We run the gait lab of a rehab clinic, and our own technicians build and mend the equipment we test with. We need a self-contained powered knee and ankle prosthesis for above-knee amputees: right leg, wearers up to 85 kg, level floors and stairs. Their passive legs can't push off or lift them up a step. We'd build five a year. It's a premium product, so strength and low weight come before cost.

The top must fit the standard socket receiver for a male pyramid and reach no more than 75 mm above the knee centre. The knee centre has to sit 538 mm above the floor, and the lower end goes into a size 27 foot shell in a size 44 running shoe. Keep the lower leg within 100 mm wide and 180 mm deep, and the whole leg under 5.5 kg with the shoe on. The knee should bend from straight to at least 105 degrees, reach 400 degrees a second and give 75 Nm peak. The ankle needs at least 15 degrees toes up and 40 toes down, 250 degrees a second and 130 Nm peak. The foot must take 1000 N on the heel or the forefoot, step after step.

One charge should last 1.8 hours of walking at an average of 65 W. Our chargers are for 29.6 V batteries, and the battery has to come out without taking the joints apart. For our control work we need both joint angles, the force that drives each joint, the moment at the socket, and the loads on heel and forefoot. If someone hits the stop button or the power fails, the leg must give way slowly, not go slack. It's for dry use, but expect sweat and the odd splash.

## Design

**What loads the leg**

The forefoot bears 114 mm ahead of the ankle axis and the heel 55 mm behind it. So 1000 N on the forefoot is 114 Nm at the ankle, and the 130 Nm peak is 1140 N there. The knee works hardest on stairs, when it is bent.

**Getting 130 Nm from a motor that fits in a calf**

1. *Each joint is a slider-crank driven by a ball screw.* The alternative is a gearbox on the joint. A final gear 60 mm across would see 130 / 0.03 = 4.3 kN at its teeth, and its motor would lie across the ankle, where the shoe leaves least room. A rod on a 58 mm crank carries 130 / 0.0577 = 2.25 kN, and its motor sits high in the calf.

2. *A 200 W motor turns a 12 x 2 mm screw directly.* At 27.6 mNm/A and 90% efficiency the thrust is 0.0276 x 2π / 0.002 x 0.9 = 78 N/A, or 2.34 kN at 30 A. A 5 mm lead would give 0.94 kN and need a 139 mm ankle crank. A motor beside the screw would need a belt or gears between them.

3. *Torque and speed set the cranks.* At 10,000 rpm the nut runs at 333 mm/s.
   - Knee: 75 Nm needs a lever of at least 32 mm, and 400 degrees a second allows at most 47.7 mm. The crank is 40 mm. It points 55 degrees below forward, so its best lever comes in mid-bend.
   - Ankle: 130 Nm needs 55.5 mm and the speed allows 76 mm. The crank is 58 mm.

4. *A spring helps the ankle.* At 20 degrees toes up the lever falls to 52.6 mm, and the motor alone gives 123 Nm. A 38 N/mm compression spring round the rod, squeezed 24.5 mm there, adds 0.93 kN, or 49 Nm. Standing, it adds 11 Nm. It goes slack beyond 5 degrees toes down.

| | Knee | Ankle |
|---|---|---|
| Needed peak | 75 Nm | 130 Nm |
| Available at 30 A | 94 Nm at 55 degrees; 48 straight; 46 at 120 | 146 Nm standing with the spring; 100 at 45 toes down |
| Lasting, motor at 0.12 Nm | 13.6 Nm | 19.5 Nm |
| Unloaded speed | 475 degrees/s | 330 degrees/s |

**Carrying 2.5 kN from crank to frame**

5. *The drive path is sized for 2.5 kN,* which is 130 Nm at the ankle's toes-up lever.
   - The hollow 7075 rod, 17.9 mm outside and 15.5 inside, sees 2500 / 63.5 = 39 MPa in its plain wall.
   - The ball screw is rated 4.2 kN static and the load cell 3 kN. Fully toes up, 30 A and the spring together would put 3.3 kN on the cell. So the controller must be set to lower its limit evenly from 30 A standing to 20 A there, which the model doesn't show: 20 x 78 N and the spring's 0.93 kN make 2.49 kN, which still gives 131 Nm.
   - Two angular contact bearings take the thrust. Their rating at 2.5 kN must be confirmed before buying.
   - Four M3 retainer screws take 625 N each.
   - Each pivot pin takes 1.25 kN, which is about 100 MPa at its 8 mm root.

6. *Knee and ankle turn on hardened 12 mm axles in PTFE-lined bushes.* Rod pull and body weight together put about 3.6 kN on the ankle axle: 1800 / (12 x 7) = 21 MPa in each bush.

7. *Urethane pads stop both joints* before the screws run out. At full knee bend 3.7 mm of screw is left beyond the nut.

**Two drives, a battery and a board in 100 by 180 mm**

8. *The knee drive stands before the frame and the ankle drive hangs behind it.* Side by side, two 42 mm tubes and the 25 mm electronics box would make 109 mm.

9. *The frame is a 7075 box 60 mm wide with the battery inside.* Eight lithium cells give 29.6 V and 4 Ah in a sleeve of 43.5 x 259 x 28 mm. The bay is 45 mm wide, and foam takes up cell swelling. The rear yoke arches over the bay. Two covers slide out from under it, and the pack leans back 4.5 degrees and is drawn up behind the knee.

10. *A separate 26 mm tube reaches the ankle.* One piece would need a billet about 480 mm long, mostly cut away below the battery. The frame alone is 361 mm. If the toes-up stop took all 130 Nm, the tube would see 130,000 / 1112 = 117 MPa. A slit clamp holds it, and a dowel in the slit keeps the axes parallel.

11. *The foot is one 7075 beam with a slotted heel.* At the root of the toe beam 1000 N acts 74 mm away on a section of 36 x 11 mm, which gives 102 MPa. The heel beam's root sees 106 MPa. Both beams carry strain gauges.

**Sensing, stopping and heat**

12. *Seven signals cover the request:* a potentiometer at each joint, a load cell in each rod, a gauged boss under the pyramid, and the two foot bridges.

13. *There is no brake.* When the gate supply goes, a standby supply closes the low transistors and so shorts the motors, which damps the joints. Returned energy that a full battery can't take goes to a 2.4 ohm resistor on the frame: 33.9² / 2.4 = 480 W.

14. *The ankle motor lies in heat sink compound in a sleeve with 14 fins,* under a slotted guard. Repeated push-off runs it above its free-air rating. A guard that ended at the fins would leave 47 mm of hot metal bare below it, so a skirt rings the mount and runs on down the housing's back. It is open at the front and sides for the yoke's lugs, and slim enough for the yoke's screws to pass.

15. *Leads cross the joints near their axes with slack.* The ankle lead is tied to the knee drive and the lower tube, then hangs in a 75 mm loop. Hoods hold the power plugs in.

**Making five a year**

- Frame, knee block, yokes, ankle block, foot and rod eyes: milled 7075. Most pocket corners have a 4.2 mm radius, so an 8 mm cutter can turn in them.
- Housings, motor mounts, tubes and couplers: turned 7075, then milled or drilled.
- Axles and crank pins: turned 420 steel, hardened and ground, with a relief under each head. Pivot pins: turned 42CrMo4, nickel plated.
- Knee plate and covers: laser-cut 5052 sheet, one of them bent.
- Board tray, guards and sensor caps: printed PA12. Five a year can't repay a mould.
- Aluminium is anodised, with fits and threads masked on the machined pieces.
- Bought: pyramid, motors, screws, bearings, bushes, load cells, battery, connectors, foot shell.

**Assembly and service**

1. Press in the bushes; bolt the ankle block to the foot; bond and calibrate the gauges.
2. Build each drive and pin it into its yoke.
3. Clamp the lower tube in the frame and line the battery bay.
4. Press in both axles; fit their set screws, clips and sensors.
5. Screw on the yokes and fit the crank pins, the ankle's with the toes down so that the spring is slack.
6. Fit knee plate, pyramid set, tray, resistor and board.
7. Slide in the battery, close both covers, plug in, and fit the guard.
8. Pull on shell and shoe; zero the sensors.

To change the battery, take off the board guard, unplug the pack and remove ten cover screws. Both drives stay in place.

**Check against the brief**

- Standard male pyramid for the receiver, its top 66 mm above the knee (75 allowed), knee at 538 mm, shell and shoe sizes: met.
- Envelope: met with the small pack, about 89 mm wide and 163 mm deep with the toes pointed. Whether the larger bay fits in the 11 and 17 mm left must be checked.
- Mass: the budget is 4.55 kg with shoe. An estimate piece by piece is nearer 4.85 kg, over the budget but under 5.5. The larger pack and bay and the new clamp must share the 0.65 kg left. To be weighed.
- Travel: met, 0 to 120 degrees at the knee (105 needed), 20 up and 45 down at the ankle (15 and 40 needed).
- Speed: unloaded at 29.6 V, motor and crank give the knee 475 degrees/s (400 needed) and the ankle 330 (250 needed). The ball screw's maker must still confirm that it may run at 10,000 rpm. Speed under load and on a low battery has to be worked out from the motor's winding resistance, then tested.
- Knee 75 Nm: motor and crank give it from 20 to 90 degrees, once the bearing rating is confirmed; missed near both ends. Stairs load the bent knee, so can you accept that?
- Ankle 130 Nm: motor, crank and spring give it from 20 degrees toes up to about 20 toes down, again subject to the bearing rating; missed beyond. Can you accept this too? The cure for both joints is stronger motors and a heavier drive path, if the leg then still keeps to its size and mass limits; the model that follows has neither.
- Foot at 1000 N: met for static strength, 106 MPa against a yield of 503; fatigue life to be tested.
- Wearers up to 85 kg, on floors and stairs: not shown for the whole leg. Frame, knee block and pyramid mount must be worked out under walking and stair loads, and the leg load-tested, before release.
- 1.8 hours: missed in daily use; the real time is still to be tested. A new pack's 118.4 Wh / 65 W = 1.82 h only if it is drained fully, and there is no reserve for ageing. The pack must hold more than 4 Ah; how much more has to be worked out from its lowest safe charge and its ageing, and it will cost weight and a larger bay.
- 29.6 V and the seven signals: met.
- Battery removal: met with the small pack; to be tried with the larger one.
- Slow yielding after a stop: to be tested. The joints are damped, not held, and how fast they sink under the wearer must first be worked out from the shorted motors' resistance.
- Sweat and splashes: to be tested. The gauges are coated and the box seam lipped, but the leg is not rainproof.
- Cost: not costed.

Weak spots: the ankle motor's temperature is unproven, and must be tested with the guard on. So must the heat that reaches the skin: the guard's skirt lies only 0.3 mm off the metal, and the housing's sides by the yoke's lugs stay bare. The knee motor has no fins, and its last 28 mm are bare: its heat on stairs must be worked out and tested too. Tightening the tube clamp stresses the frame locally to an estimated 335 to 430 MPa against a yield of 503, so its screws are held to 5 Nm. That is too little margin where a crack would drop the wearer: the clamp needs jaws that close more easily, with their stress worked out under walking load and their grip on the tube tested.

To the buyer: the model that follows still has the small pack and the stiff tube clamp. Both hold up the leg's release. Nobody should walk on it before the clamp is changed, the bearing rating is confirmed, the frame, knee block and pyramid mount are worked out, the whole leg is load-tested, and the clamp's grip, the foot's fatigue life, the slow yielding and the heat at the motor guard and the knee motor are tested.

design.py (build123d, millimetres) builds the pieces and their assembly, and ends with product, the parts list, where each made piece names the folder of its shop programs. Its other words: bodies: what moves as one, the first standing still; joins: how the copies of a body hold; joints: a tree, each at 0 in the pose drawn; stops: copies that meet at the end of a range; loops: pins that close a linkage; couples: gears, screws, belts and cables; springs: their two ends; cables: drawn only; order: each copy with the way it comes from, and how far; show: about six seconds of the product at work; stands: false if it is held, hung or bolted down; mounted: what a wall, door or bench holds; in_place: wound, tied or threaded where it sits; carries: the load of its use; yearly: how many are made in a year; spec: the ratings, loads, sizes and flows of such a product; drives: what moves each axis; unit: two parts of one bought reducer or screw. Part 1 of 4:

FILE: design.py
"""Self-contained powered knee and ankle prosthesis, right side, in its running shoe.

Forward is -y and the outer side is -x. Each joint is a slider-crank: a 200 W motor turns a 12 x 2 ball screw
in a tube that swings on the shank. The knee drive stands before the frame, the ankle drive hangs behind it.
"""
import math
from dataclasses import dataclass

from build123d import *


# ---------------------------------------------------------------- Axes
ANKLE_Z = 108
SHANK = 430
KNEE_Z = ANKLE_Z + SHANK
FLEXION, TOES_DOWN, TOES_UP = 120, 45, 20
KNEE_CRANK, KNEE_CRANK_DIP = 40, 55  # points forward and down
ANKLE_CRANK, ANKLE_CRANK_DIP = 58, 8  # points back and down
OUTER, INNER, FORWARD, REARWARD, UP, DOWN = (-1, 0, 0), (1, 0, 0), (0, -1, 0), (0, 1, 0), (0, 0, 1), (0, 0, -1)
SIDES = (-1, 1)
STANDING, OUTWARD = (Align.CENTER, Align.CENTER, Align.MIN), (Align.CENTER, Align.MIN, Align.MIN)


def polar(radius, degrees):
    return Vector(radius * math.cos(math.radians(degrees)), radius * math.sin(math.radians(degrees)))


KNEE_PIN = polar(KNEE_CRANK, 180 + KNEE_CRANK_DIP)  # seen from the side: X is y, Y is z
ANKLE_PIN = polar(ANKLE_CRANK, -ANKLE_CRANK_DIP)

# ---------------------------------------------------------------- Fits and holes
RUN, SLIP, PRESS, PIN_PRESS, END_PLAY, LEAD_IN = 0.04, 0.04, 0.04, 0.02, 0.1, 0.4
JOINT_PLAY = 0.25  # along the knee's and the ankle's axle: more than fork, hub and both bush flanges scatter together
CLOSE_IN, PRINT_PLAY = 0.03, 0.3  # a bush's bore shrinks as it is pressed in; prints scatter
PITCH = {2.5: 0.45, 3: 0.5, 4: 0.7, 5: 0.8, 6: 1}
CLEARANCE = {2.5: 2.9, 3: 3.4, 4: 4.5, 5: 5.5, 6: 6.6, 10: 10.5}
SUNK_HEAD = 2.24  # ISO 10642 head, in diameters
M3_SINK = 6.9
DRILL_POINT, REAM_STOCK, REAM_SHORT = 140, 0.1, 0.6


@dataclass
class Holes:
    """Like holes: each mouth with its direction, the drill or reamer, the depth at full size, tap and countersink."""
    mouths: list
    d: float
    depth: float
    tap: float = 0
    tap_depth: float = 0
    sink: float = 0
    reamed: bool = False
    flat: bool = False


def toward(way, places):
    return [(place, way) for place in places]


def tapped(mouths, size, screw_depth):
    pitch = PITCH[size]
    return Holes(mouths, round(size - pitch, 2), screw_depth + 4 * pitch, size, screw_depth + 2 * pitch)


def reamed(mouths, d, depth):
    return Holes(mouths, d, depth, sink=d + 2 * LEAD_IN, reamed=True)


def far_lead_in(width, d):
    """The chamfer on the inner side of a cross bore."""
    return Holes([((width / 2, 0, 0), OUTER)], d, 2 * LEAD_IN, sink=d + 2 * LEAD_IN, flat=True)


def ring(radius, z, angles):
    return [(polar(radius, a).X, polar(radius, a).Y, z) for a in angles]


def inward(radius, z, angles):
    return [(place, tuple(polar(-1, a))) for place, a in zip(ring(radius, z, angles), angles)]


# ---------------------------------------------------------------- Joint bearings, alike at knee and ankle
AXLE_D, AXLE_HEAD_D, HEAD_T, HEAD_GAP, AXLE_FLAT, AXLE_FLAT_W, AXLE_SHORT = 12, 16, 1.5, 0.3, 0.5, 7, 0.4
AXLE_BORE, AXLE_BORE_SHORT = 7.5, 4
AXLE_SEAT_D = AXLE_D - PIN_PRESS  # tight on the axle's land, and clear of its journals
STUB_D, STUB_FLAT, STUB_L = 4, 1.5, 3.6  # the potentiometer's D hole
EAR_R, EAR_T = 16, 6.5
PIN_D, PIN_HEAD_D, PIVOT_D, ROD_D = 8, 11, 10, 18
UNDERCUT_W, UNDERCUT_DEPTH = 1, 0.3  # round, under each hardened head
BUSH_WALL = 1  # ISO 3547 flanged bushes, lined with PTFE; the flanges take the side thrust
JOINT_BUSH, PIVOT_BUSH, PIN_BUSH, GUIDE_BUSH = (AXLE_D, 20, 7), (PIVOT_D, 18, 7), (PIN_D, 15, 9.5), (ROD_D, 26, 12)  # bore, flange, length
CRANK_W, CRANK_SLOT = 42, 24
PIN_CLIP, AXLE_CLIP = (6, 12, 0.7), (9, 18.5, 1.1)  # DIN 6799: groove, outside, thickness
GROOVE_PLAY, PIN_END, SPACER_T, SPACER_BORE = 0.05, 2.5, 3.8, 19.5
PAD_T, EXTENSION_PAD, FLEXION_PAD, ANKLE_PAD = 3, (45, 25), (40, 16), (26, 21)
JOINT_BOARD_T, JOINT_BOARD_BORE, JOINT_SOCKET_Y, CAP_SCREW_R, CAP_H, CAP_WALL = 1, 5, 13, 12.75, 7.2, 1.4
SNOUT_W, SNOUT_L, CAP_LEAD_D, CAP_LEAD_Z, CAP_HOLE_D, CAP_THROAT = 17, 24, 3.5, 2.6, 4.8, 4
POT_W, POT_L, POT_T, POT_ROTOR_D = 11, 12, 2.2, 7

# ---------------------------------------------------------------- Shank frame, from the knee axis
FRAME_W, FRONT, BACK, FRAME_END = 60, -4, 28.5, -345
FORK_W, FORK_FLOOR = FRAME_W - 2 * EAR_T, -43
STOP_RIB_TOP, STOP_RIB_BACK = -22, 4
EXTENSION_PAD_Z, FLEXION_PAD_Z = -35.5, -30
BAY_W, BAY_TOP, BAY_END, WEB = 45, -49, -311, 1.5  # battery bay
CORNER_R, BLEND_R = 4.2, 7.5
WALL_X, WALL_T = (FRAME_W + BAY_W) / 4, (FRAME_W - BAY_W) / 2
BASE_W, TAPER_TOP, TAPER_W, BASE_TOP = 38, -290, 50, -319
BOSS_RAMP, BEVEL_Y, BEVEL_TOP = (-300, -310), -5, -299
CHEEK_FRONT, CHEEK_T, CHEEK_TOP, CHEEK_END, CHEEK_RAMP, OUTER_CHEEK_TOP = -26, 2, -50, -195, 8, -74  # beside the knee drive
PANEL_DEPTH, RIM, DOWEL_RIM = 6, 3.5, 8.5
PANELS = [(-78, -120.5, RIM, RIM), (-127.5, -162, RIM, RIM), (-150, -173, RIM, DOWEL_RIM), (-181, -191, RIM, DOWEL_RIM), (-225.5, -241, DOWEL_RIM, DOWEL_RIM),
          (-255, -287, RIM, RIM)]  # pockets: ends and rims
GROMMET_D, GROMMET_SQUEEZE, PACK_LEAD_D, PACK_LEAD_PITCH = 13, 0.1, 3.5, 5
LEAD_NOTCH = (BACK - GROMMET_D / 2 - GROMMET_SQUEEZE, -59)  # open to the rim, so that the pack is laid in with its leads
CLAMP_W, CLAMP_NOSE_W, CLAMP_BACK, CLAMP_L = 33, 14, 24, 30  # the slit clamp that holds the extension
PINCH_Y, PINCH_ZS, PINCH_SEAT, PINCH_BORE = 17.5, (6.5, 17), 12, 9
KEY_D, KEY_Z, KEY_PROUD, SLIT_L = 5, 24, 4.5, 27.8  # a dowel in the slit keeps knee and ankle parallel
SLIT_W = KEY_D + END_PLAY
CROSS_SLIT_L, CROSS_SLIT_W = 16, 4  # ends the slit in a T, so that the jaws close without straining the bay's floor
SHEET_T = 1
PACK_W, PACK_L, PACK_T, FOAM_T, SIDE_FOAM_T = 43.5, 259, 28, 2, 1  # the foam is squeezed by a quarter and lets the cells swell
PACK_TILT = 4.5  # with its covers off, the pack leans back and is drawn up under the rear yoke and out behind the knee
MOUTH_TOP, MOUTH_FOAM_T, FOAM_NIP, COVER_PLAY = -47, 4, 0.25, 0.2  # the upper cover's flange and its foam shut the bay's mouth
COVER_TONGUE_W, COVER_FOAM_L, COVER_FOAM_ZS = 46, 110, (-125, -239)  # the tongues meet under the yoke, over the lower foam
COVER_SEAM = -188  # both covers are short enough to be tumbled
UPPER_COVER_SCREWS, LOWER_COVER_SCREWS = [[(s * WALL_X, z) for z in rows for s in SIDES] for rows in ((-72, -124, -166), (-232, -291))]
CLIP_SCREW = (-WALL_X, FRONT, -62)
COUPLER_CLIP_SCREW = (-FRAME_W / 2, 18, -73)


# ---------------------------------------------------------------- Yokes and the drives' pivots
@dataclass
class Yoke:
    """From the frame: the pivot, the top of the base, and the roof of the arch between the feet; then the arch's width and the window in its roof."""
    height: float
    base: float
    arch: float
    arch_w: float
    window: tuple


FRONT_YOKE = Yoke(32, 7, 1.2, BAY_W, (38, 47))
REAR_YOKE = Yoke(37, 12.5, 10, COVER_TONGUE_W + 2 * COVER_PLAY, (38, 44))  # the pack passes under it
YOKE_L, YOKE_SCREW_Z = 54, 22
LUG_R, LUG_T, LUG_ROOT, LUG_HOLE_Y, LUG_HOLE_D = 10, 6.5, 14, 17, 10
HOUSING_FLATS = 38
LUG_GAP = HOUSING_FLATS + 2 * BUSH_WALL + END_PLAY
DOWEL_D, DOWEL_L, DOWEL_PROUD, DOWEL_SLIP = 4, 10, 4.5, 0.03  # tight in the frame, free in the yoke
KNEE_PIVOT = Vector(FRONT - FRONT_YOKE.height, -229)
SHORTEST = (KNEE_PIN - KNEE_PIVOT).length  # either drive from pivot to crank pin, drawn right in
HEEL_HIGH = polar(ANKLE_CRANK, TOES_DOWN - ANKLE_CRANK_DIP)
ANKLE_PIVOT = Vector(BACK + REAR_YOKE.height, round(HEEL_HIGH.Y - SHANK + math.sqrt(SHORTEST**2 - (BACK + REAR_YOKE.height - HEEL_HIGH.X) ** 2)))
ANKLE_REACH = ANKLE_PIN - Vector(0, SHANK) - ANKLE_PIVOT
ANKLE_OUT = ANKLE_REACH.length - SHORTEST

# ---------------------------------------------------------------- Drive unit, along z from its pivot
DRIVE_D = 42
MOTOR_D, MOTOR_L, MOTOR_FACE, MOTOR_SHAFT_D, MOTOR_SHAFT_L = 30, 64, -24, 5, 20
MOTOR_PILOT_D, MOTOR_PILOT_L, MOTOR_SCREW_R = 14, 1.5, 11.5
SQUARE, DIAGONAL, NUT_ANGLES = (0, 90, 180, 270), (45, 135, 225, 315), (60, 120, 240, 300)
SHROUD_END, SHROUD_BORE, MOUNT_RIM, MOUNT_SCREW_Z = -60, 40, -12, -16
SLEEVE_END, SLEEVE_BORE, FIN_ROOT_D, FIN_T, FIN_GAP, FINS = -76, 30.1, 32, 1, 2.5, 14  # the ankle motor lies in heat sink compound in a finned sleeve
CAGE_D, CAGE_WALL, CAGE_END, CAGE_RIM, CAGE_BARB = 47, 1.2, -91, -26, 0.5  # keeps skin off the fins
CAGE_SLOTS, CAGE_SLOT_W, CAGE_SLOT_ENDS = 12, 8, [(-73, -32), (-88, -79)]
SKIRT_RING_END, SKIRT_END, SKIRT_Y = -14, 21, -12  # the cage's skirt rings the mount, then covers the housing's back only, clear of the yoke's lugs
HOUSING_END, HOUSING_SPIGOT_D, HOUSING_BORE, HOUSING_TOP = -20, 35, 20, 29
HOUSING_MOUTH_D, HOUSING_MOUTH_END = 26, -6
WAIST, WAIST_D = (8, 17), 29
CLAMP_X, WINDOW_W, WINDOW_Z, WINDOW_R = 6, 7, (-10.5, 8.5), 3.2
COUPLING_D, COUPLING_Z, COUPLING_L = 19, -11, 20
BEARING_BORE, BEARING_D, BEARING_W, BEARING_Z = 8, 22, 7, 14
SHOULDER_Z = BEARING_Z + 2 * BEARING_W
RETAINER_D, RETAINER_T, RETAINER_BORE, RETAINER_SCREW_R = 37.6, 3.5, 18, 14.5
SCREW_D, LEAD, SCREW_END, SCREW_STUB_D, SCREW_STUB_Z, LOCKNUT_T = 12, 2, 139, 6, (1, 9.4), 4
NUT_Z, NUT_D, NUT_L, NUT_FLANGE_D, NUT_FLANGE_T, NUT_FLATS, NUT_SCREW_R = 38, 20, 28, 37, 5, 24, 14.5
COUPLER_Z = NUT_Z + NUT_FLANGE_T
COUPLER_FLANGE_TOP, COUPLER_HUB_D, COUPLER_HUB_TOP, ROD_BORE, ROD_BORE_END, ROD_END = 48.5, 24, 69, 15.5, 141.5, 152
ROD_PLAY, ROD_FLATS, ROD_FLAT_L, SCREW_KEY = 0.08, 16, 9, 4
ROD_ROOT_R, NUT_SEAT_R = 2, 0.8  # radii on both sides of the step from the hub to the thin rod, which bends at every stride
TUBE_Z, TUBE_THREAD_D, TUBE_PITCH, TUBE_BORE, TUBE_SEAT, TUBE_END = 21, 39, 1, 38, 150, 155
RELIEF_W = 2
TUBE_SLIM_D, TUBE_SLIMS = 40, [(37, 78), (82, 138)]
TUBE_SLOTS, TUBE_SLOT_W = [(42, 74), (92, 132)], 7  # too narrow for a finger
GUIDE_BUSH_D = ROD_D + 2 * BUSH_WALL
CELL_D, CELL_FLATS, CELL_L, STUD_L = 22, 19, 12, 16
JAM_NUT_T, SPANNER_GAP = 5.2, 7  # each nut is drawn against rod or eye and stays clear of the cell, so that no tightening twists it
CELL_Z = ROD_END + SPANNER_GAP
EYE_L = SHORTEST - CELL_Z - CELL_L - SPANNER_GAP
EYE_R, EYE_W, EYE_SHANK_T = 8, CRANK_SLOT - 2 * BUSH_WALL - 2 * END_PLAY, 12
PIVOT_SEAT_D, PIVOT_SEAT_L, PIVOT_HEAD_D, PIVOT_HEAD_T = 8, 8.5, 12, 2
PIVOT_SHANK_L = BUSH_WALL + LUG_T + HEAD_GAP
# 38 N/mm, met at 5 degrees toes down; ends ground, coils shot-peened. With Wahl's factor 470 MPa in walking, and 760 MPa at the stop, 5.5 mm short of solid
SPRING_D, SPRING_WIRE, SPRING_COILS, SPRING_FREE, SPRING_GRIP, SPRING_NIP = 37, 5, 4.5, 62.5, 4, 0.3
PULL_DOWN_T, PULL_DOWN_NOSE_D, PULL_DOWN_NOSE_L = 1.5, 26, 7
SPRING_L = TUBE_SEAT - COUPLER_FLANGE_TOP - PULL_DOWN_T - ANKLE_OUT

# ---------------------------------------------------------------- Knee block and moment sensor
BLOCK_TOP, HUB_R = 30, 13
HUB_W = FORK_W - 2 * BUSH_WALL - JOINT_PLAY
BROW, CHIN, JAW, BLOCK_END = Vector(-25, BLOCK_TOP), Vector(-42, -26), Vector(-35, -42), -50
FACE_WAY, FACE_L = (CHIN - BROW).normalized(), (CHIN - BROW).length
KNEE_FACE = Plane((0, BROW.X, BROW.Y), x_dir=INNER, z_dir=(0, FACE_WAY.Y, -FACE_WAY.X))
FACE_SCREWS = [(s * 27, -down) for down in (7, 29, 51) for s in SIDES]
WING_BACK = [(-15, BLOCK_TOP + 2), (-31, -20), (-31, BLOCK_END - 2)]
PIN_CHANNEL_W, SLOT_TOP, BOLT_ROOM_D, KNEE_SET_X, SET_THREAD_TOP = 15, 17, 26, 18.5, 16
VAULT_W, VAULT_END, CHEEK_HOLE, CHEEK_HOLE_D = 30, -25, (-19, -11), 14
SENSOR_W, SENSOR_L, SENSOR_BASE_T, SENSOR_CORNER_R, SENSOR_SCREWS = 45, 48, 7, 5.5, (33, 37)
BOSS_D, BOSS_TOP, BOSS_ROOT_R = 33, 17, 3  # the hollow boss that bends under the socket's moment
PILOT_D, PILOT_DEPTH, PYRAMID_BOLT, BOLT_DEPTH, BOLT_WASHER = 16, 10, 10, 13, (10.5, 20, 2)  # single-bolt adapter
PEG_D, PEG_L, PEG_X = 4, 3.5, 12.25
DOME_D, DOME_FOOT, DOME_TOP, DOME_R = 38, 1, 7.5, 25  # from the adapter's underside
PYRAMID_D, PYRAMID_NECK, PYRAMID_ROOT_R, PYRAMID_FOOT, PYRAMID_H, PYRAMID_FLANK = 21, 13.5, 2, 11.5, 19, 14  # standard male prosthetic pyramid
GAUGE_SIZE, WRAP_T = (14, 6, 2.4), 1.5  # bridge, terminals and coat
SENSOR_CLIP_SCREW = (-SENSOR_W / 2, -9, SENSOR_BASE_T / 2)

# ---------------------------------------------------------------- Extension, ankle block and foot, from the ankle axis
EXTENSION_TOP, EXTENSION_KEY_Z = SHANK + FRAME_END + CLAMP_L, SHANK + FRAME_END + KEY_Z
EXTENSION_D, EXTENSION_HEAD_D, EXTENSION_BORE, EXTENSION_BORE_END = 26, 34, 20, 18
EXTENSION_HEAD_TOP, FLARE_L = 14, 8
ANKLE_FORK = CRANK_W - 2 * EAR_T
ANKLE_EYE_W = ANKLE_FORK - 2 * BUSH_WALL - JOINT_PLAY
TAIL_FRONT, TAIL_BACK, TAIL_END = 15, 11, -32  # the tail that meets the stop pads
ANKLE_BASE, BASE_FRONT, BASE_BACK, ANKLE_FLOOR, ANKLE_FORK_BACK, CRANK_BOSS_R = -35, -29, 39.5, -5, 24, 9
STOP_WALLS = [Rot(Z=180) * Pos(Y=TAIL_FRONT + PAD_T), Rot(X=TOES_UP) * Pos(Y=TAIL_BACK + PAD_T)]  # each lies as its flank does at the stop
RELIEF_TOPS, PAD_DROP = (-4.5, -8.5), 21
TOE_SCREWS, HEEL_SCREWS = [(s * 10, -23) for s in SIDES], [(s * 6.5, 33) for s in SIDES]
HEEL_SEAT_Y, HEEL_SEAT_Z = 27.5, -25
ANKLE_WINDOWS, INSTEP_FLOOR = [((2, -21.5), 20), ((38, -12), 13)], -10
FOOT_BACK = 8  # foot, shell and shoe are drawn from a point this far behind the ankle axis
FOOT_H, HEEL_Y, TOE_Y, FOOT_W, HEEL_W, ARCH_T, DECK_T = 35, 55, -165, 56, 36, 17, 10
FOOT_SOLE, DECK_END, HEEL_RIDGE, FOREFOOT = ANKLE_BASE - FOOT_H, BASE_BACK - FOOT_BACK, 47, -122
HEEL_BEAM, TOE_BEAM = [(0, 16.4), (HEEL_Y, 8)], [(-48, 27.5), (-116, 6), (TOE_Y, 4)]  # their tops from the root: y and height
SLOT_NOSE = [HEEL_BEAM[0], (0, FOOT_H - DECK_T)]
FOOT_UNDERSIDE = [(-138, 0), (-112, 0), (-40, FOOT_H - ARCH_T), (-22, FOOT_H - ARCH_T), (-5, 8.5), (40, 2), (HEEL_RIDGE - 3, 0), (HEEL_RIDGE + 3, 0)]
FOOT_FLARE, TIP_LIFT, INSTEP, ARCH_HOLE, ARCH_HOLE_D = (-70, -125), 2, (-40, FOOT_H), (-12, 25), 13

# ---------------------------------------------------------------- Foot shell and shoe
# Levels: height, heel y, toe y, half widths at heel and ball, length of the nose, and its shift toward the big toe.
INSOLE_Z, SHELL_RIM = 30, 88
SHELL = [(INSOLE_Z, 64, -197, 28, 41, 60, 3), (50, 69, -200, 31, 44, 63, 3), (57, 68, -140, 31, 39, 48, 2), (72, 66, -92, 31, 34, 38, 2),
         (SHELL_RIM, 66, -58, 31, 32, 30, 0)]
UPPER = [(INSOLE_Z, 76, -213, 38, 51, 74, 3), (56, 77, -208, 38, 49, 72, 3), (63, 75, -150, 37, 46, 58, 2), (82, 73, -88, 37, 41, 44, 2),
         (114, 72, -40, 36, 35, 30, 0)]
LINING = [(INSOLE_Z - 1, 70, -203, 32, 45, 64, 3), (53, 71, -203, 33, 46, 64, 3), (59, 70, -143, 33, 41, 50, 2), (78, 68, -86, 33, 37, 38, 2),
          (116, 67, -31, 33.5, 33, 26, 0)]
MIDSOLE = [(0, 82, -216, 45, 55, 78, 3), (14, 87, -221, 49, 59, 80, 3), (INSOLE_Z, 77, -215, 39, 52, 75, 3)]
OUTSOLE_T, TOE_SPRING, BALL_Y = 4, 20, -125
BUMPER_X, BUMPER_W, BUMPER_TOP, BUMPER_R, BUMPER_T = 10, 38, 34, 40, 3
COLLAR_LINE = [(0.10, 110), (0.17, 104), (0.26, 96), (0.34, 94), (0.42, 97), (0.5, 100)]  # share of the way round from the toe, and height
EYESTAY_LINE = [(0.115, 102), (0.1, 92), (0.08, 78), (0.055, 68), (0.028, 65), (0, 65)]
TOE_CAP_LINE = [(0.19, 33), (0.16, 42), (0.12, 46), (0.07, 46), (0.03, 45), (0, 45)]
TONGUE = [(-126, 71, 17), (-100, 80, 21), (-76, 92, 22), (-55, 105, 22), (-41, 120, 20), (-35, 133, 17)]  # y, height, half width
TONGUE_T, TONGUE_BOW, LACE_D, COLLAR_D, PIPING_D, EYELET_ROWS = 6, 5, 3.6, 8, 3, 6

# ---------------------------------------------------------------- Electronics: X forward, Y up, Z outward from the frame's side
BOX = Plane((-FRAME_W / 2, 1, 355), x_dir=FORWARD, z_dir=OUTER)
BOARD_W, BOARD_L, BOARD_T, BOARD_CUT, BOARD_R = 90, 130, 1.6, 32, 2
BOX_GAP, BOX_WALL, BOARD_Z, STANDOFF_L = 2, 2, 7.5, 14
BOARD_TOP = BOARD_Z + BOARD_T
SEAM, BOX_H = 11.5, BOARD_TOP + STANDOFF_L + BOX_WALL
BOARD_HOLES = [(-40.5, 52), (40.5, 52), (-40.5, -52), (17, -52)]
TRAY_SCREWS = [(-2, 59), (-2, 6), (-14, -62)]
INSERT_D, INSERT_L = 4, 4
CARD_X, CARD_W = 4, 12  # microSD, in the lower edge
LAMPS = [(25, 32), (25, 8), (25, -16)]
PANEL_X, CONTROL_Z, SWITCH_Y, JACK_Y = BOARD_W / 2 + BOX_GAP + BOX_WALL, 15.5, 19, 5
CONTROL_PANEL = (30, 21.5)
PLUGS = {"motor": (14, 5.2, 11), "battery": (15.6, 8.3, 15), "signal": (9.5, 4.4, 4.1), "sensor": (10.8, 4.4, 4.1), "tether": (12, 4.4, 4.1),
         "joint": (13.2, 4.4, 4.1), "brake": (10.2, 5.2, 9)}  # socket width, height, depth
POWER_PLUG_L, GH_PLUG_L, GH_SETBACK, SOCKET_WALL, HOOD_WALL = 8, 3, 0.8, 0.6, 1.5
POWER_PINS = {"motor": (3, 3.5, 1.9, 13.2), "battery": (2, 7.2, 2.7, 16.4), "brake": (2, 5, 1.9, 13.1)}  # MR30, XT60 and XT30: count, pitch, hole, distance from the mouth
PORTS = {  # kind, place on the board's edge, and the way it faces from up
    "ankle hall": ("sensor", -37.5, BOARD_L / 2, 0), "ankle motor": ("motor", -23, BOARD_L / 2, 0),
    "knee joint": ("joint", -7, BOARD_L / 2, 0), "battery": ("battery", 9, BOARD_L / 2, 0),
    "tether": ("tether", 25, BOARD_L / 2, 0), "knee force": ("signal", 38, BOARD_L / 2, 0),
    "ankle force": ("signal", -38, -BOARD_L / 2, 180), "knee motor": ("motor", -24, -BOARD_L / 2, 180),
    "knee hall": ("sensor", -9.5, -BOARD_L / 2, 180), "ankle joint": ("joint", BOARD_W / 2, -22, -90),
}
BRAKE_SCREW, BRAKE_BODY, BRAKE_TERMINAL = (-11, -25.5), (28, 32, 1.5), (8, 8, 5)  # flat resistor, cooled by the frame
BRAKE_PINS, BRAKE_LEAD_D = (-1.5, -32.5), 2  # its socket hangs under the board and faces forward
LIP_T, LIP_H = 1, 2  # the tray's lip stands behind the seam
TETHER_D, CLIP_REACH, CLIP_W, CLIP_FOOT_T, TIE_W, TIE_T = 5, 9, 9, 1.6, 3, 1
TETHER_LINK_D, TETHER_LINK_L = 9, 24
UPPER_TIE_ANGLE, UPPER_TIE_Z, LOWER_TIE_ANGLE, LOWER_TIE_Z = 238, -27, 255, 74
# The ankle lead hangs free from tie to grommet: 75 mm, of which either stop takes 65 at most
SERVICE_LOOP = [((-8, -22, 59), (-0.8, -1, -0.6)), ((-25.5, -24, 49), (-1.3, 1, -0.7))]
MOMENT_LEAD_D, LINK_D, LINK_L = 2.2, 7, 20  # the moment sensor's lead and its in-line plug

# ---------------------------------------------------------------- Holes of the machined pieces
SENSOR_HOLES = {
    "screws": Holes(toward(UP, [(sx * SENSOR_SCREWS[0] / 2, sy * SENSOR_SCREWS[1] / 2, 0) for sy in SIDES for sx in SIDES]), CLEARANCE[6], SENSOR_BASE_T + 0.5),
    "peg": Holes([((PEG_X, 0, BOSS_TOP), DOWN)], PEG_D, PEG_L + 0.5),
    "clip screw": tapped([(SENSOR_CLIP_SCREW, INNER)], 3, 4.5),
}


def ear_holes(width):
    """Bush bore and the sensor cap's screws, in a fork of that outer width."""
    return {
        "bush bore": Holes([((-width / 2, 0, 0), INNER)], AXLE_D + 2 * BUSH_WALL, width + 1, reamed=True),
        "cap screws": tapped(toward(INNER, [(-width / 2, s * CAP_SCREW_R, 0) for s in SIDES]), 2.5, EAR_T),
    }


def under_box(places):
    return toward(INNER, [tuple(BOX.from_local_coords(p) - Vector(0, 0, KNEE_Z)) for p in places])


def pinch_line(x, way):
    return toward(way, [(x, PINCH_Y, FRAME_END + z) for z in PINCH_ZS])


def pin_hole(pin):
    return reamed([((-CRANK_W / 2, pin.X, pin.Y), INNER)], PIN_D, CRANK_W + 1)


YOKE_SEATS = [(FRONT, KNEE_PIVOT.Y, REARWARD), (BACK, ANKLE_PIVOT.Y, FORWARD)]
FRAME_HOLES = {
    **ear_holes(FRAME_W),
    "tray screws": tapped(under_box(TRAY_SCREWS), 3, WALL_T),
    "brake screw": tapped(under_box([BRAKE_SCREW]), 3, WALL_T),
    "coupler clip screw": tapped([(COUPLER_CLIP_SCREW, INNER)], 3, WALL_T),
    "pinch heads": Holes(pinch_line(-BASE_W / 2, INNER), PINCH_BORE, BASE_W / 2 - PINCH_SEAT, flat=True),
    "pinch ways": Holes(pinch_line(-PINCH_SEAT, INNER), CLEARANCE[5], PINCH_SEAT - 1),
    "pinch threads": tapped(pinch_line(BASE_W / 2, OUTER), 5, (BASE_W - SLIT_W) / 2),
    "yoke screws": tapped([((s * WALL_X, y, z + t * YOKE_SCREW_Z), way) for y, z, way in YOKE_SEATS for t in SIDES for s in SIDES], 4, 9),
    "yoke dowels": reamed([((s * WALL_X, y, z), way) for y, z, way in YOKE_SEATS for s in SIDES], DOWEL_D, DOWEL_L - DOWEL_PROUD + 0.1),
    "cover screws": tapped(toward(FORWARD, [(x, BACK, z) for x, z in UPPER_COVER_SCREWS + LOWER_COVER_SCREWS]), 3, 5),
    "clip screw": tapped([(CLIP_SCREW, REARWARD)], 3, 5),
    "socket": Holes([((0, 0, FRAME_END), UP)], EXTENSION_D, CLAMP_L, reamed=True, flat=True),
}
KNEE_BLOCK_HOLES = {
    "axle bore": reamed([((-HUB_W / 2, 0, 0), INNER)], AXLE_SEAT_D, HUB_W + 1),
    "axle lead-in": far_lead_in(HUB_W, AXLE_SEAT_D),
    "pin bore": pin_hole(KNEE_PIN),
    "sensor screws": tapped(toward(DOWN, [(x, y, BLOCK_TOP) for (x, y, _), _ in SENSOR_HOLES["screws"].mouths]), 6, 11),
    "set screw way": Holes([((KNEE_SET_X, 0, BLOCK_TOP), DOWN)], CLEARANCE[4], BLOCK_TOP - SET_THREAD_TOP),
    "set screw": tapped([((KNEE_SET_X, 0, SET_THREAD_TOP), DOWN)], 4, SET_THREAD_TOP - AXLE_D / 2 + 0.5),
    "bolt room": Holes([((0, 0, BLOCK_TOP), DOWN)], BOLT_ROOM_D, BLOCK_TOP - SLOT_TOP + 3, flat=True),
    "lightening": Holes([((-HUB_W / 2, *CHEEK_HOLE), INNER)], CHEEK_HOLE_D, HUB_W + 0.5),
    "plate screws": tapped(toward(tuple(-KNEE_FACE.z_dir), [tuple(KNEE_FACE.from_local_coords(p)) for p in FACE_SCREWS]), 3, 5),
}
ANKLE_BLOCK_HOLES = {
    **ear_holes(CRANK_W),
    "pin bore": pin_hole(ANKLE_PIN),
    **{f"window {d}": Holes([((-CRANK_W / 2, *place), INNER)], d, CRANK_W + 0.5) for place, d in ANKLE_WINDOWS},
    "toe screws": tapped(toward(UP, [(x, y, ANKLE_BASE) for x, y in TOE_SCREWS]), 6, 13),
    "heel screws": Holes(toward(DOWN, [(x, y, HEEL_SEAT_Z) for x, y in HEEL_SCREWS]), CLEARANCE[6], HEEL_SEAT_Z - ANKLE_BASE + 0.5),
}
FOOT_HOLES = {
    "toe screws": Holes(toward(UP, [(x, y - FOOT_BACK, FOOT_H - ARCH_T) for x, y in TOE_SCREWS]), CLEARANCE[6], ARCH_T + 0.5),
    "heel screws": tapped(toward(DOWN, [(x, y - FOOT_BACK, FOOT_H) for x, y in HEEL_SCREWS]), 6, DECK_T),
    "lightening": Holes([((-FOOT_W / 2, *ARCH_HOLE), INNER)], ARCH_HOLE_D, FOOT_W + 0.5),
}
EXTENSION_HOLES = {
    "axle bore": reamed([((-ANKLE_EYE_W / 2, 0, 0), INNER)], AXLE_SEAT_D, ANKLE_EYE_W + 1),
    "axle lead-in": far_lead_in(ANKLE_EYE_W, AXLE_SEAT_D),
    "set screw": tapped([((0, -EXTENSION_HEAD_D / 2, 0), REARWARD)], 4, (EXTENSION_HEAD_D - AXLE_D) / 2 + 0.5),
    "key": Holes([((0, EXTENSION_D / 2, EXTENSION_KEY_Z), FORWARD)], KEY_D, DOWEL_L - KEY_PROUD, reamed=True),
    "bore": Holes([((0, 0, EXTENSION_TOP), DOWN)], EXTENSION_BORE, EXTENSION_TOP - EXTENSION_BORE_END),
}
EYE_HOLES = {
    "bush bore": reamed([((-EYE_W / 2, 0, 0), INNER)], PIN_D + 2 * BUSH_WALL, EYE_W + 1),
    "stud": Holes([((0, 0, -EYE_L), UP)], 6 - PITCH[6], STUD_L - SPANNER_GAP + 3.5 * PITCH[6], 6, STUD_L - SPANNER_GAP + 2 * PITCH[6], flat=True),
}
HOUSING_HOLES = {
    "pivot seats": Holes(inward(HOUSING_FLATS / 2, 0, [0]), PIVOT_SEAT_D, HOUSING_FLATS + 1, reamed=True),
    "mount screws": tapped(inward(HOUSING_SPIGOT_D / 2, MOUNT_SCREW_Z, DIAGONAL), 3, 5),
    "retainer screws": tapped(toward(DOWN, ring(RETAINER_SCREW_R, HOUSING_TOP, DIAGONAL)), 3, 5),
}
MOUNT_HOLES = {
    "motor screws": Holes(toward(DOWN, ring(MOTOR_SCREW_R, HOUSING_END, SQUARE)), CLEARANCE[3], 4.5, sink=M3_SINK),
    "mount screws": Holes(inward(DRIVE_D / 2, MOUNT_SCREW_Z, DIAGONAL), CLEARANCE[3], 4, sink=M3_SINK),
}
SUNK_BY = (M3_SINK - 3 * SUNK_HEAD) / 2
RETAINER_GAP = 0.6  # the retainer bears on the outer rings at their least width too, never on the housing
RETAINER_TOP = HOUSING_TOP + RETAINER_T
RETAINER_HOLES = Holes(toward(DOWN, ring(RETAINER_SCREW_R, RETAINER_TOP, DIAGONAL)), CLEARANCE[3], RETAINER_T + 0.5, sink=M3_SINK)
COUPLER_HOLES = tapped(toward(UP, ring(NUT_SCREW_R, COUPLER_Z, NUT_ANGLES)), 4, COUPLER_FLANGE_TOP - COUPLER_Z)


# ================================================================ Shared features
def half_section(points):
    """A sketch of (radius, z) points, to be revolved about z."""
    with BuildSketch(Plane.XZ) as section:
        Polygon(*points, align=None)
    return section.sketch


def drill(*groups):
    """Cuts groups of holes in the part that is being built."""
    for holes in groups:
        r, mouth = holes.d / 2, (holes.tap or holes.d) / 2
        wall = [(holes.sink / 2, 0), (mouth, holes.sink / 2 - mouth)] if holes.sink else [(mouth, 0)]
        if holes.tap:
            wall += [(mouth, holes.tap_depth), (r, holes.tap_depth)]
        wall.append((r, holes.depth))
        if holes.reamed and not holes.flat:
            wall += [(r - REAM_STOCK, holes.depth), (r - REAM_STOCK, holes.depth + REAM_SHORT)]
        point = 0 if holes.flat else wall[-1][0] / math.tan(math.radians(DRILL_POINT / 2))
        tool = revolve(half_section([(0, 0), *wall, (0, wall[-1][1] + point)]), Axis.Z, mode=Mode.PRIVATE)
        with Locations(*[Plane(place, z_dir=way).location for place, way in holes.mouths]):
            add(tool, mode=Mode.SUBTRACT)


def tangent_point(centre, radius, point, side):
    """Where a line from the point touches the circle; side 1 lies anticlockwise of the point, seen from the centre."""
    reach = Vector(point) - Vector(centre)
    angle = math.degrees(math.atan2(reach.Y, reach.X) + side * math.acos(radius / reach.length))
    return Vector(centre) + polar(radius, angle)


def corners(sketch, points):
    return [min(sketch.vertices(), key=lambda v: (Vector(v) - Vector(p)).length) for p in points]


def mirrored(half):
    return half + [(-x, y) for x, y in reversed(half)]


def turned(outline):
    with BuildPart() as piece:
        revolve(half_section(outline), Axis.Z)
    return piece.part


# ================================================================ Thigh side
SENSOR_BORE = [(PILOT_D / 2 + LEAD_IN, BOSS_TOP), (PILOT_D / 2, BOSS_TOP - LEAD_IN), (PILOT_D / 2, BOSS_TOP - PILOT_DEPTH), (CLEARANCE[PYRAMID_BOLT] / 2, BOSS_TOP - PILOT_DEPTH)]


def make_moment_sensor():
    with BuildPart() as sensor:
        with BuildSketch():
            RectangleRounded(SENSOR_W, SENSOR_L, SENSOR_CORNER_R)
        extrude(amount=SENSOR_BASE_T)
        Cylinder(BOSS_D / 2, BOSS_TOP, align=STANDING)
        fillet(sensor.edges().filter_by(GeomType.CIRCLE).group_by(SortBy.RADIUS)[-1].sort_by(Axis.Z)[0], BOSS_ROOT_R)
        revolve(half_section([(0, BOSS_TOP), *SENSOR_BORE, (SENSOR_BORE[-1][0], 0), (0, 0)]), Axis.Z, mode=Mode.SUBTRACT)
        drill(*SENSOR_HOLES.values())
    return sensor.part


PILOT_END = 0.5 - PILOT_DEPTH


def make_pyramid_adapter():
    """z = 0 is the underside of its dome."""
    flare, pilot = (PYRAMID_H - PYRAMID_FOOT) * math.tan(math.radians(PYRAMID_FLANK)), (PILOT_D - SLIP) / 2
    neck = [(PYRAMID_NECK / 2, PYRAMID_FOOT), (PYRAMID_NECK / 2, DOME_TOP)]
    with BuildPart() as adapter:
        with BuildSketch(Plane.XZ):
            with BuildLine():
                Polyline((PYRAMID_D / 2, DOME_TOP), (PYRAMID_D / 2, PYRAMID_H - 1), (PYRAMID_D / 2 - 1, PYRAMID_H), (0, PYRAMID_H),
                         (0, PILOT_END), (pilot, PILOT_END), (pilot, 0), (DOME_D / 2, 0), (DOME_D / 2, DOME_FOOT))
                RadiusArc((DOME_D / 2, DOME_FOOT), (PYRAMID_D / 2, DOME_TOP), -DOME_R)
            make_face()
        revolve(axis=Axis.Z)
        for plane in (Plane.XZ, Plane.YZ):  # the flanks that the receiver's set screws bear on
            with BuildSketch(plane) as flank:
                Polygon(*neck, (PYRAMID_D, DOME_TOP), (PYRAMID_D, PYRAMID_H), (PYRAMID_NECK / 2 + flare, PYRAMID_H), align=None)
                fillet(corners(flank, neck), PYRAMID_ROOT_R)
                mirror(about=Plane.YZ)
            extrude(amount=PYRAMID_D, both=True, mode=Mode.SUBTRACT)
        with Locations((PEG_X, 0, -PEG_L)):
            Cylinder((PEG_D - SLIP) / 2, PEG_L, align=STANDING)
        drill(Holes([((0, 0, PILOT_END), UP)], PYRAMID_BOLT, BOLT_DEPTH, flat=True))
    return adapter.part


def make_knee_block():
    stop = STOP_RIB_BACK + PAD_T  # both stop faces lie this far from the axis
    run = math.sqrt(HUB_R**2 - stop**2)
    slope, offset = polar(1, FLEXION - 90), polar(stop, FLEXION)
    nape = offset + slope * ((SENSOR_L / 2 - offset.X) / slope.X)
    roots = [offset + slope * run, Vector(-stop, -run)]
    with BuildPart() as block:
        with BuildSketch(Plane.YZ) as side:
            with BuildLine():
                Polyline(roots[0], nape, (SENSOR_L / 2, BLOCK_TOP), BROW, CHIN, JAW, (-stop, BLOCK_END), roots[1])
                ThreePointArc(roots[1], (HUB_R, 0), roots[0])
            make_face()
            fillet(corners(side, roots), BLEND_R)
            fillet(corners(side, [JAW, (-stop, BLOCK_END)]), 2)
        extrude(amount=FRAME_W / 2, both=True)
        with BuildSketch(Plane.YZ.offset(HUB_W / 2), Plane.YZ.offset(-FRAME_W / 2)) as recess:  # room for the frame's ears
            Polygon(*WING_BACK, (SENSOR_L, WING_BACK[-1][1]), (SENSOR_L, WING_BACK[0][1]), align=None)
            fillet(corners(recess, [WING_BACK[1]]), BLEND_R)
        extrude(amount=(FRAME_W - HUB_W) / 2, dir=INNER, mode=Mode.SUBTRACT)
        with BuildSketch(Plane.YZ.offset(CRANK_W / 2), Plane.YZ.offset(-HUB_W / 2)), Locations((KNEE_PIN.X, KNEE_PIN.Y + PIN_CHANNEL_W / 2)):  # and for the crank pin's ends
            RectangleRounded(PIN_CHANNEL_W, KNEE_CRANK, CORNER_R, align=(Align.CENTER, Align.MAX))
        extrude(amount=(HUB_W - CRANK_W) / 2, dir=INNER, mode=Mode.SUBTRACT)
        with BuildSketch(Plane.XZ), Locations((0, SLOT_TOP)):  # the slot that rod eye and load cell swing through
            RectangleRounded(CRANK_SLOT, 2 * FRAME_W, BLEND_R, align=(Align.CENTER, Align.MAX))
            RectangleRounded(VAULT_W, SLOT_TOP - VAULT_END, BLEND_R, align=(Align.CENTER, Align.MAX))
        extrude(amount=FRAME_W, both=True, mode=Mode.SUBTRACT)
        drill(*KNEE_BLOCK_HOLES.values())
    return block.part


def make_knee_plate():
    with BuildPart() as plate:
        with BuildSketch():
            RectangleRounded(FRAME_W, round(FACE_L), 3, align=(Align.CENTER, Align.MAX))
            with Locations(*FACE_SCREWS):
                Circle(CLEARANCE[3] / 2, mode=Mode.SUBTRACT)
        extrude(amount=SHEET_T)
    return plate.part


# ================================================================ Shank
def make_shank_frame():
    nape, throat = (BACK, FORK_FLOOR), (FRONT, FORK_FLOOR + 14)
    rear, fore = tangent_point((0, 0), EAR_R, nape, 1), tangent_point((0, 0), EAR_R, throat, -1)
    cheek = [(FRONT, CHEEK_TOP), (CHEEK_FRONT, CHEEK_TOP), (CHEEK_FRONT, CHEEK_END + CHEEK_RAMP), (FRONT, CHEEK_END)]
    taper, bevel_root = [(BASE_W / 2, BASE_TOP), (TAPER_W / 2, BAY_END)], (CLAMP_NOSE_W / 2 + EAR_R + BEVEL_Y, BEVEL_Y)
    with BuildPart() as frame:
        with BuildSketch(Plane.YZ) as side:
            with BuildLine():
                Polyline(fore, throat, *cheek, (FRONT, BOSS_RAMP[0]), (-EAR_R, BOSS_RAMP[1]), (-EAR_R, FRAME_END), (CLAMP_BACK, FRAME_END), (BACK, BASE_TOP), nape, rear)
                ThreePointArc(rear, (0, EAR_R), fore)
            make_face()
            fillet(corners(side, [throat, *cheek, (FRONT, BOSS_RAMP[0]), (-EAR_R, BOSS_RAMP[1])]), BLEND_R)
        extrude(amount=FRAME_W / 2, both=True)
        with BuildSketch(Plane.XZ) as front:  # the taper toward the extension, and the fork
            Polygon(*mirrored([(CLAMP_W / 2, FRAME_END), *taper, (FRAME_W / 2, TAPER_TOP), (FRAME_W / 2, 2 * EAR_R)]), align=None)
            fillet(corners(front, mirrored(taper)), BLEND_R)
            with Locations((0, STOP_RIB_TOP)):
                RectangleRounded(FORK_W, 2 * FRAME_W, CORNER_R, align=(Align.CENTER, Align.MIN), mode=Mode.SUBTRACT)
        extrude(amount=FRAME_W, both=True, mode=Mode.INTERSECT)
        with BuildSketch(Plane.XZ.offset(-FRONT)):  # the channel for the knee drive; the outer cheek ends under the cable clip
            with Locations((0, CHEEK_TOP + BLEND_R)):
                Rectangle(FRAME_W - 2 * CHEEK_T, CHEEK_TOP - CHEEK_END + 2 * BLEND_R, align=(Align.CENTER, Align.MAX))
                Rectangle(FRAME_W, CHEEK_TOP + BLEND_R - OUTER_CHEEK_TOP, align=(Align.MAX, Align.MAX))
        extrude(amount=FRONT - CHEEK_FRONT, mode=Mode.SUBTRACT)
        for y, way in ((STOP_RIB_BACK, REARWARD), (FRONT, FORWARD)):  # leaves the rib that carries both knee pads
            with BuildSketch(Plane.XZ.offset(-y)), Locations((0, FORK_FLOOR)):
                RectangleRounded(FORK_W, 2 * FRAME_W, CORNER_R, align=(Align.CENTER, Align.MIN))
            extrude(amount=BACK, dir=way, mode=Mode.SUBTRACT)
        with BuildSketch(Plane.XZ.offset(-BACK)), Locations((0, (BAY_TOP + BAY_END) / 2)):
            RectangleRounded(BAY_W, BAY_TOP - BAY_END, CORNER_R)
        extrude(amount=BACK - FRONT - WEB, mode=Mode.SUBTRACT)
        with BuildSketch(Plane.XZ.offset(-BACK)), Locations((0, BAY_TOP - CORNER_R)):  # the bay's mouth, behind the rib
            Rectangle(BAY_W, STOP_RIB_TOP - BAY_TOP, align=(Align.CENTER, Align.MIN))
        extrude(amount=BACK - STOP_RIB_BACK, mode=Mode.SUBTRACT)
        with BuildSketch(Plane.YZ.offset(-FRAME_W / 2), Plane.YZ.offset(FRAME_W / 2 - PANEL_DEPTH)):
            for top, end, front_rim, back_rim in PANELS:
                with Locations((FRONT + front_rim, end)):
                    RectangleRounded(BACK - FRONT - front_rim - back_rim, top - end, CORNER_R, align=Align.MIN)
        extrude(amount=PANEL_DEPTH, mode=Mode.SUBTRACT)
        with BuildSketch(Plane.XY.offset(FRAME_END)) as bevel:  # the clamp's front corners
            Polygon((CLAMP_NOSE_W / 2, -EAR_R), (FRAME_W, -EAR_R), (FRAME_W, BEVEL_Y), bevel_root, align=None)
            fillet(corners(bevel, [bevel_root]), BLEND_R)
            mirror(about=Plane.YZ)
        extrude(amount=BEVEL_TOP - FRAME_END, dir=UP, mode=Mode.SUBTRACT)
        with BuildSketch(Plane.YZ.offset(-FRAME_W / 2)):
            SlotCenterPoint((BACK, LEAD_NOTCH[1]), LEAD_NOTCH, GROMMET_D)
        extrude(amount=WALL_T, mode=Mode.SUBTRACT)
        with BuildSketch(Plane.XZ), Locations((0, FRAME_END)):  # the clamp's slit
            Rectangle(SLIT_W, 2 * SLIT_L)
            with Locations((0, SLIT_L)):
                SlotOverall(CROSS_SLIT_L, CROSS_SLIT_W)
        extrude(amount=-BACK, mode=Mode.SUBTRACT)
        drill(*FRAME_HOLES.values())
    return frame.part


def cover_tongue(side):
    """Half of a cover's end at the rear yoke, from the tongue's tip: side 1 lies above the yoke."""
    shoulder = ANKLE_PIVOT.Y + side * (YOKE_L / 2 + 0.5)
    return [(COVER_TONGUE_W / 2, COVER_SEAM), (COVER_TONGUE_W / 2, shoulder), (FRAME_W / 2, shoulder)]


def cover_plate(half, screws, rounded):
    """Flat: X across the leg, Y up from the knee axis."""
    with BuildPart() as plate:
        with BuildSketch() as flat:
            Polygon(*mirrored(half), align=None)
            fillet(corners(flat, mirrored(half[rounded])), 1)
            with Locations(*screws):
                Circle(CLEARANCE[3] / 2, mode=Mode.SUBTRACT)
        extrude(amount=SHEET_T, dir=UP)
    return plate.part


FLANGE_W, FLANGE_L, FLANGE_BEND = BAY_W - 2 * COVER_PLAY, BACK - STOP_RIB_BACK - SHEET_T - COVER_PLAY, MOUTH_TOP - SHEET_T  # the inner radius is one thickness


def upper_cover_plate(end):
    return cover_plate([*cover_tongue(1), (FRAME_W / 2, BAY_TOP - SHEET_T), (FLANGE_W / 2, BAY_TOP - SHEET_T), (FLANGE_W / 2, end)], UPPER_COVER_SCREWS, slice(1, -1))


def make_battery_cover():
    with BuildPart() as cover:
        add(upper_cover_plate(FLANGE_BEND))
        revolve(cover.faces().sort_by(Axis.Y)[-1], Axis((0, FLANGE_BEND, -SHEET_T), OUTER), 90)
        extrude(cover.faces().sort_by(Axis.Z)[0], amount=FLANGE_L, dir=DOWN)
    return cover.part


def make_lower_cover():
    return cover_plate([(TAPER_W / 2 - 2, BAY_END - 1), (FRAME_W / 2, TAPER_TOP - 2), *cover_tongue(-1)[::-1]], LOWER_COVER_SCREWS, slice(-1))

def yoke_holes(size):
    return {
        "bush bore": Holes([((-FRAME_W / 2, 0, 0), INNER)], PIVOT_D + 2 * BUSH_WALL, FRAME_W - 2, reamed=True),
        "lightening": Holes([((-FRAME_W / 2, LUG_HOLE_Y, 0), INNER)], LUG_HOLE_D, FRAME_W - 2),
        "screws": Holes(toward(FORWARD, [(s * WALL_X, size.height, t * YOKE_SCREW_Z) for t in SIDES for s in SIDES]), CLEARANCE[4], size.base + 0.5),
        "dowels": reamed(toward(FORWARD, [(s * WALL_X, size.height, 0) for s in SIDES]), DOWEL_D + DOWEL_SLIP, DOWEL_PROUD + 0.2),
    }


def yoke(size):
    base = size.height - size.base
    roots = [(base, s * LUG_ROOT) for s in SIDES]
    tips = [tangent_point((0, 0), LUG_R, root, s) for root, s in zip(roots, SIDES)]
    with BuildPart() as fork:
        with BuildSketch(Plane.YZ.offset(LUG_GAP / 2), Plane.YZ.offset(-LUG_GAP / 2 - LUG_T)) as lug:
            with BuildLine():
                Polyline(tips[0], roots[0], (base, -YOKE_L / 2), (size.height, -YOKE_L / 2), (size.height, YOKE_L / 2), (base, YOKE_L / 2), roots[1], tips[1])
                ThreePointArc(tips[1], (-LUG_R, 0), tips[0])
            make_face()
            fillet(corners(lug, roots), CORNER_R)
        extrude(amount=LUG_T, dir=INNER)
        with BuildSketch(Plane.XZ.offset(-size.height)):
            Rectangle(FRAME_W, YOKE_L)
            RectangleRounded(*size.window, CORNER_R, mode=Mode.SUBTRACT)
        extrude(amount=size.base)
        with BuildSketch(Plane.XZ.offset(-size.height)):
            Rectangle(size.arch_w, YOKE_L)
        extrude(amount=size.arch, mode=Mode.SUBTRACT)
        drill(*yoke_holes(size).values())
    return fork.part


def make_drive_yoke():
    return yoke(FRONT_YOKE)


def make_rear_yoke():
    return yoke(REAR_YOKE)


EXTENSION_OUTLINE = [
    (0, TAIL_END), (EXTENSION_HEAD_D / 2, TAIL_END), (EXTENSION_HEAD_D / 2, EXTENSION_HEAD_TOP), ((EXTENSION_D - SLIP) / 2, EXTENSION_HEAD_TOP + FLARE_L),
    ((EXTENSION_D - SLIP) / 2, EXTENSION_TOP - 1), (EXTENSION_D / 2 - 0.6, EXTENSION_TOP), (0, EXTENSION_TOP)]


def make_shank_extension():
    size = 2 * EXTENSION_HEAD_D
    with BuildPart() as extension:
        revolve(half_section(EXTENSION_OUTLINE), Axis.Z)
        with Locations(*[(s * (ANKLE_EYE_W + size) / 2, 0, 0) for s in SIDES]):
            Box(size, size, size, mode=Mode.SUBTRACT)
        with Locations(Rot(X=180 + TOES_DOWN) * Pos(Y=TAIL_FRONT + size / 2)):  # the flank that stops the toes going down
            Box(size, size, size, mode=Mode.SUBTRACT)
        with BuildSketch(Plane.YZ), Locations((TAIL_BACK, EXTENSION_HEAD_TOP)):  # and the one that the wearer leans on
            RectangleRounded(size, size, BLEND_R, align=(Align.MIN, Align.MAX))
        extrude(amount=size, both=True, mode=Mode.SUBTRACT)
        drill(*EXTENSION_HOLES.values())
    return extension.part


# ================================================================ Ankle and foot
def make_ankle_block():
    instep, saddle, heel = (BASE_FRONT, -12), (22, 1), (BASE_BACK, ANKLE_BASE + 12)
    well = [(wall * Pos(0, -CORNER_R, z)).position for wall, levels in zip(STOP_WALLS, ((2 * ANKLE_BASE, 0), (0, 2 * ANKLE_BASE))) for z in levels]
    ear = [tangent_point((0, 0), EAR_R, saddle, 1), tangent_point((0, 0), EAR_R, instep, -1)]
    boss = [tangent_point(ANKLE_PIN, CRANK_BOSS_R, heel, 1), tangent_point(ANKLE_PIN, CRANK_BOSS_R, saddle, -1)]
    with BuildPart() as block:
        with BuildSketch(Plane.YZ) as side:
            with BuildLine():
                Polyline(ear[1], instep, (BASE_FRONT, ANKLE_BASE), (BASE_BACK, ANKLE_BASE), heel, boss[0])
                ThreePointArc(boss[0], ANKLE_PIN + (CRANK_BOSS_R, 0), boss[1])
                Polyline(boss[1], saddle, ear[0])
                ThreePointArc(ear[0], (0, EAR_R), ear[1])
            make_face()
            fillet(corners(side, [saddle, heel]), BLEND_R)
        extrude(amount=CRANK_W / 2, both=True)
        with BuildSketch(Plane.XY.offset(ANKLE_FLOOR)):  # the fork for the extension and the rod eye
            Rectangle(CRANK_SLOT, 3 * ANKLE_CRANK)
            with Locations((0, ANKLE_FORK_BACK)):
                RectangleRounded(ANKLE_FORK, 2 * ANKLE_CRANK, CORNER_R, align=(Align.CENTER, Align.MAX))
        extrude(amount=2 * EAR_R, mode=Mode.SUBTRACT)
        with BuildSketch(Plane.XY.offset(HEEL_SEAT_Z)), Locations((0, HEEL_SEAT_Y)):  # the seat of the heel screws
            RectangleRounded(CRANK_SLOT, ANKLE_CRANK, CORNER_R, align=(Align.CENTER, Align.MIN))
        extrude(amount=-HEEL_SEAT_Z, mode=Mode.SUBTRACT)
        with Locations((0, 0, INSTEP_FLOOR)):
            Box(ANKLE_FORK, -BASE_FRONT, EAR_R, align=(Align.CENTER, Align.MAX, Align.MIN), mode=Mode.SUBTRACT)
        with Locations((0, BASE_BACK, ANKLE_BASE)):
            Box(CRANK_SLOT, ANKLE_CRANK, -ANKLE_BASE, align=OUTWARD, mode=Mode.SUBTRACT)
        with BuildSketch(Plane.YZ):  # the well that the tail swings in
            Polygon(*[(p.Y, p.Z) for p in well], align=None)
        extrude(amount=ANKLE_FORK / 2, both=True, mode=Mode.SUBTRACT)
        for wall, top in zip(STOP_WALLS, RELIEF_TOPS):  # each wall is flat over its pad's whole width
            with BuildSketch(wall * Pos(0, -CORNER_R, top)):
                SlotCenterToCenter(ANKLE_PAD[0], 2 * CORNER_R)
            extrude(amount=2 * ANKLE_BASE, mode=Mode.SUBTRACT)
        drill(*ANKLE_BLOCK_HOLES.values())
    return block.part


def foot_plan():
    with BuildSketch() as plan:
        Polygon(*mirrored([(FOOT_W / 2, TOE_Y), (FOOT_W / 2, FOOT_FLARE[1]), (HEEL_W / 2, FOOT_FLARE[0]), (HEEL_W / 2, HEEL_Y)]), align=None)
        fillet(plan.vertices(), 14)
    return plan.sketch


def make_foot():
    with BuildPart() as foot:
        with BuildSketch(Plane.YZ) as side:
            Polygon((HEEL_Y, TIP_LIFT), HEEL_BEAM[1], *SLOT_NOSE, (DECK_END, FOOT_H - DECK_T), (DECK_END, FOOT_H), INSTEP, *TOE_BEAM, (TOE_Y, TIP_LIFT), *FOOT_UNDERSIDE, align=None)
            fillet(corners(side, [INSTEP, *TOE_BEAM[:2], *FOOT_UNDERSIDE]), BLEND_R)
            fillet(corners(side, SLOT_NOSE), CORNER_R)
        extrude(amount=FOOT_W, both=True)
        extrude(foot_plan(), amount=FOOT_H, mode=Mode.INTERSECT)
        drill(*FOOT_HOLES.values())
    return foot.part


# ================================================================ Axles, pins and bushes
def axle_outline(width):
    """z = 0 lies under the head."""
    r, stub, end = (AXLE_D - RUN) / 2, (STUB_D - RUN) / 2, width + SPACER_T - AXLE_SHORT
    return [(0, -HEAD_T), (AXLE_HEAD_D / 2 - LEAD_IN, -HEAD_T), (AXLE_HEAD_D / 2, LEAD_IN - HEAD_T), (AXLE_HEAD_D / 2, 0), (r, 0), (r, end - 2 * LEAD_IN),
            (r - LEAD_IN, end), (stub, end), (stub, end + STUB_L - LEAD_IN), (stub - LEAD_IN, end + STUB_L), (0, end + STUB_L)]


def undercut(d):
    """Cuts the grinding relief under the head of the pin that is being built."""
    with BuildSketch(Plane.XZ) as relief, Locations(((d - RUN) / 2 - UNDERCUT_DEPTH + UNDERCUT_W, UNDERCUT_W / 2)):
        SlotOverall(2 * UNDERCUT_W, UNDERCUT_W)
    revolve(relief.sketch, Axis.Z, mode=Mode.SUBTRACT)


def clip_groove(clip, start):
    """The groove's diameter and its ends."""
    return clip[0], (start, start + clip[2] + GROOVE_PLAY)


def cut_groove(d, ends):
    with BuildSketch(Plane.XY.offset(ends[0])) as groove:
        Circle(d)
        Circle(d / 2, mode=Mode.SUBTRACT)
    extrude(groove.sketch, amount=ends[1] - ends[0], mode=Mode.SUBTRACT)


def axle_groove(width):
    return clip_groove(AXLE_CLIP, width + HEAD_GAP)


def axle_land(width):
    """The ends of the stretch that is tight in the hub, between the bushes."""
    journal = EAR_T + BUSH_WALL + LEAD_IN
    return HEAD_GAP + journal, width - journal


def axle_bore(width):
    return Holes([((0, 0, -HEAD_T), UP)], AXLE_BORE, HEAD_T + width - AXLE_BORE_SHORT)


def axle(width, flat_at):
    """Pressed into the hub, clocked by the set screw, and shut in between its head and a clip."""
    land = axle_land(width)
    with BuildPart() as shaft:
        revolve(half_section(axle_outline(width)), Axis.Z)
        with BuildSketch(Plane.XY.offset(land[0])):
            Circle(AXLE_D / 2)
        extrude(amount=land[1] - land[0])
        undercut(AXLE_D)
        cut_groove(*axle_groove(width))
        drill(axle_bore(width))
        with Locations((AXLE_D / 2 - AXLE_FLAT, 0, flat_at)):  # for the set screw
            Box(AXLE_D, AXLE_D, AXLE_FLAT_W, align=(Align.MIN, Align.CENTER, Align.CENTER), mode=Mode.SUBTRACT)
        with Locations((STUB_FLAT - RUN / 2, 0, width + SPACER_T)):  # turns the potentiometer
            Box(STUB_D, STUB_D, STUB_L, align=(Align.MIN, Align.CENTER, Align.MIN), mode=Mode.SUBTRACT)
    return shaft.part


KNEE_AXLE, ANKLE_AXLE = [(width + HEAD_GAP, width / 2 + HEAD_GAP - x) for width, x in ((FRAME_W, KNEE_SET_X), (CRANK_W, 0))]


def make_knee_axle():
    return axle(*KNEE_AXLE)


def make_ankle_axle():
    return axle(*ANKLE_AXLE)


PIN_LAND = (CRANK_W - CRANK_SLOT) / 2 - 0.5
PIN_GROOVE = clip_groove(PIN_CLIP, CRANK_W + END_PLAY)
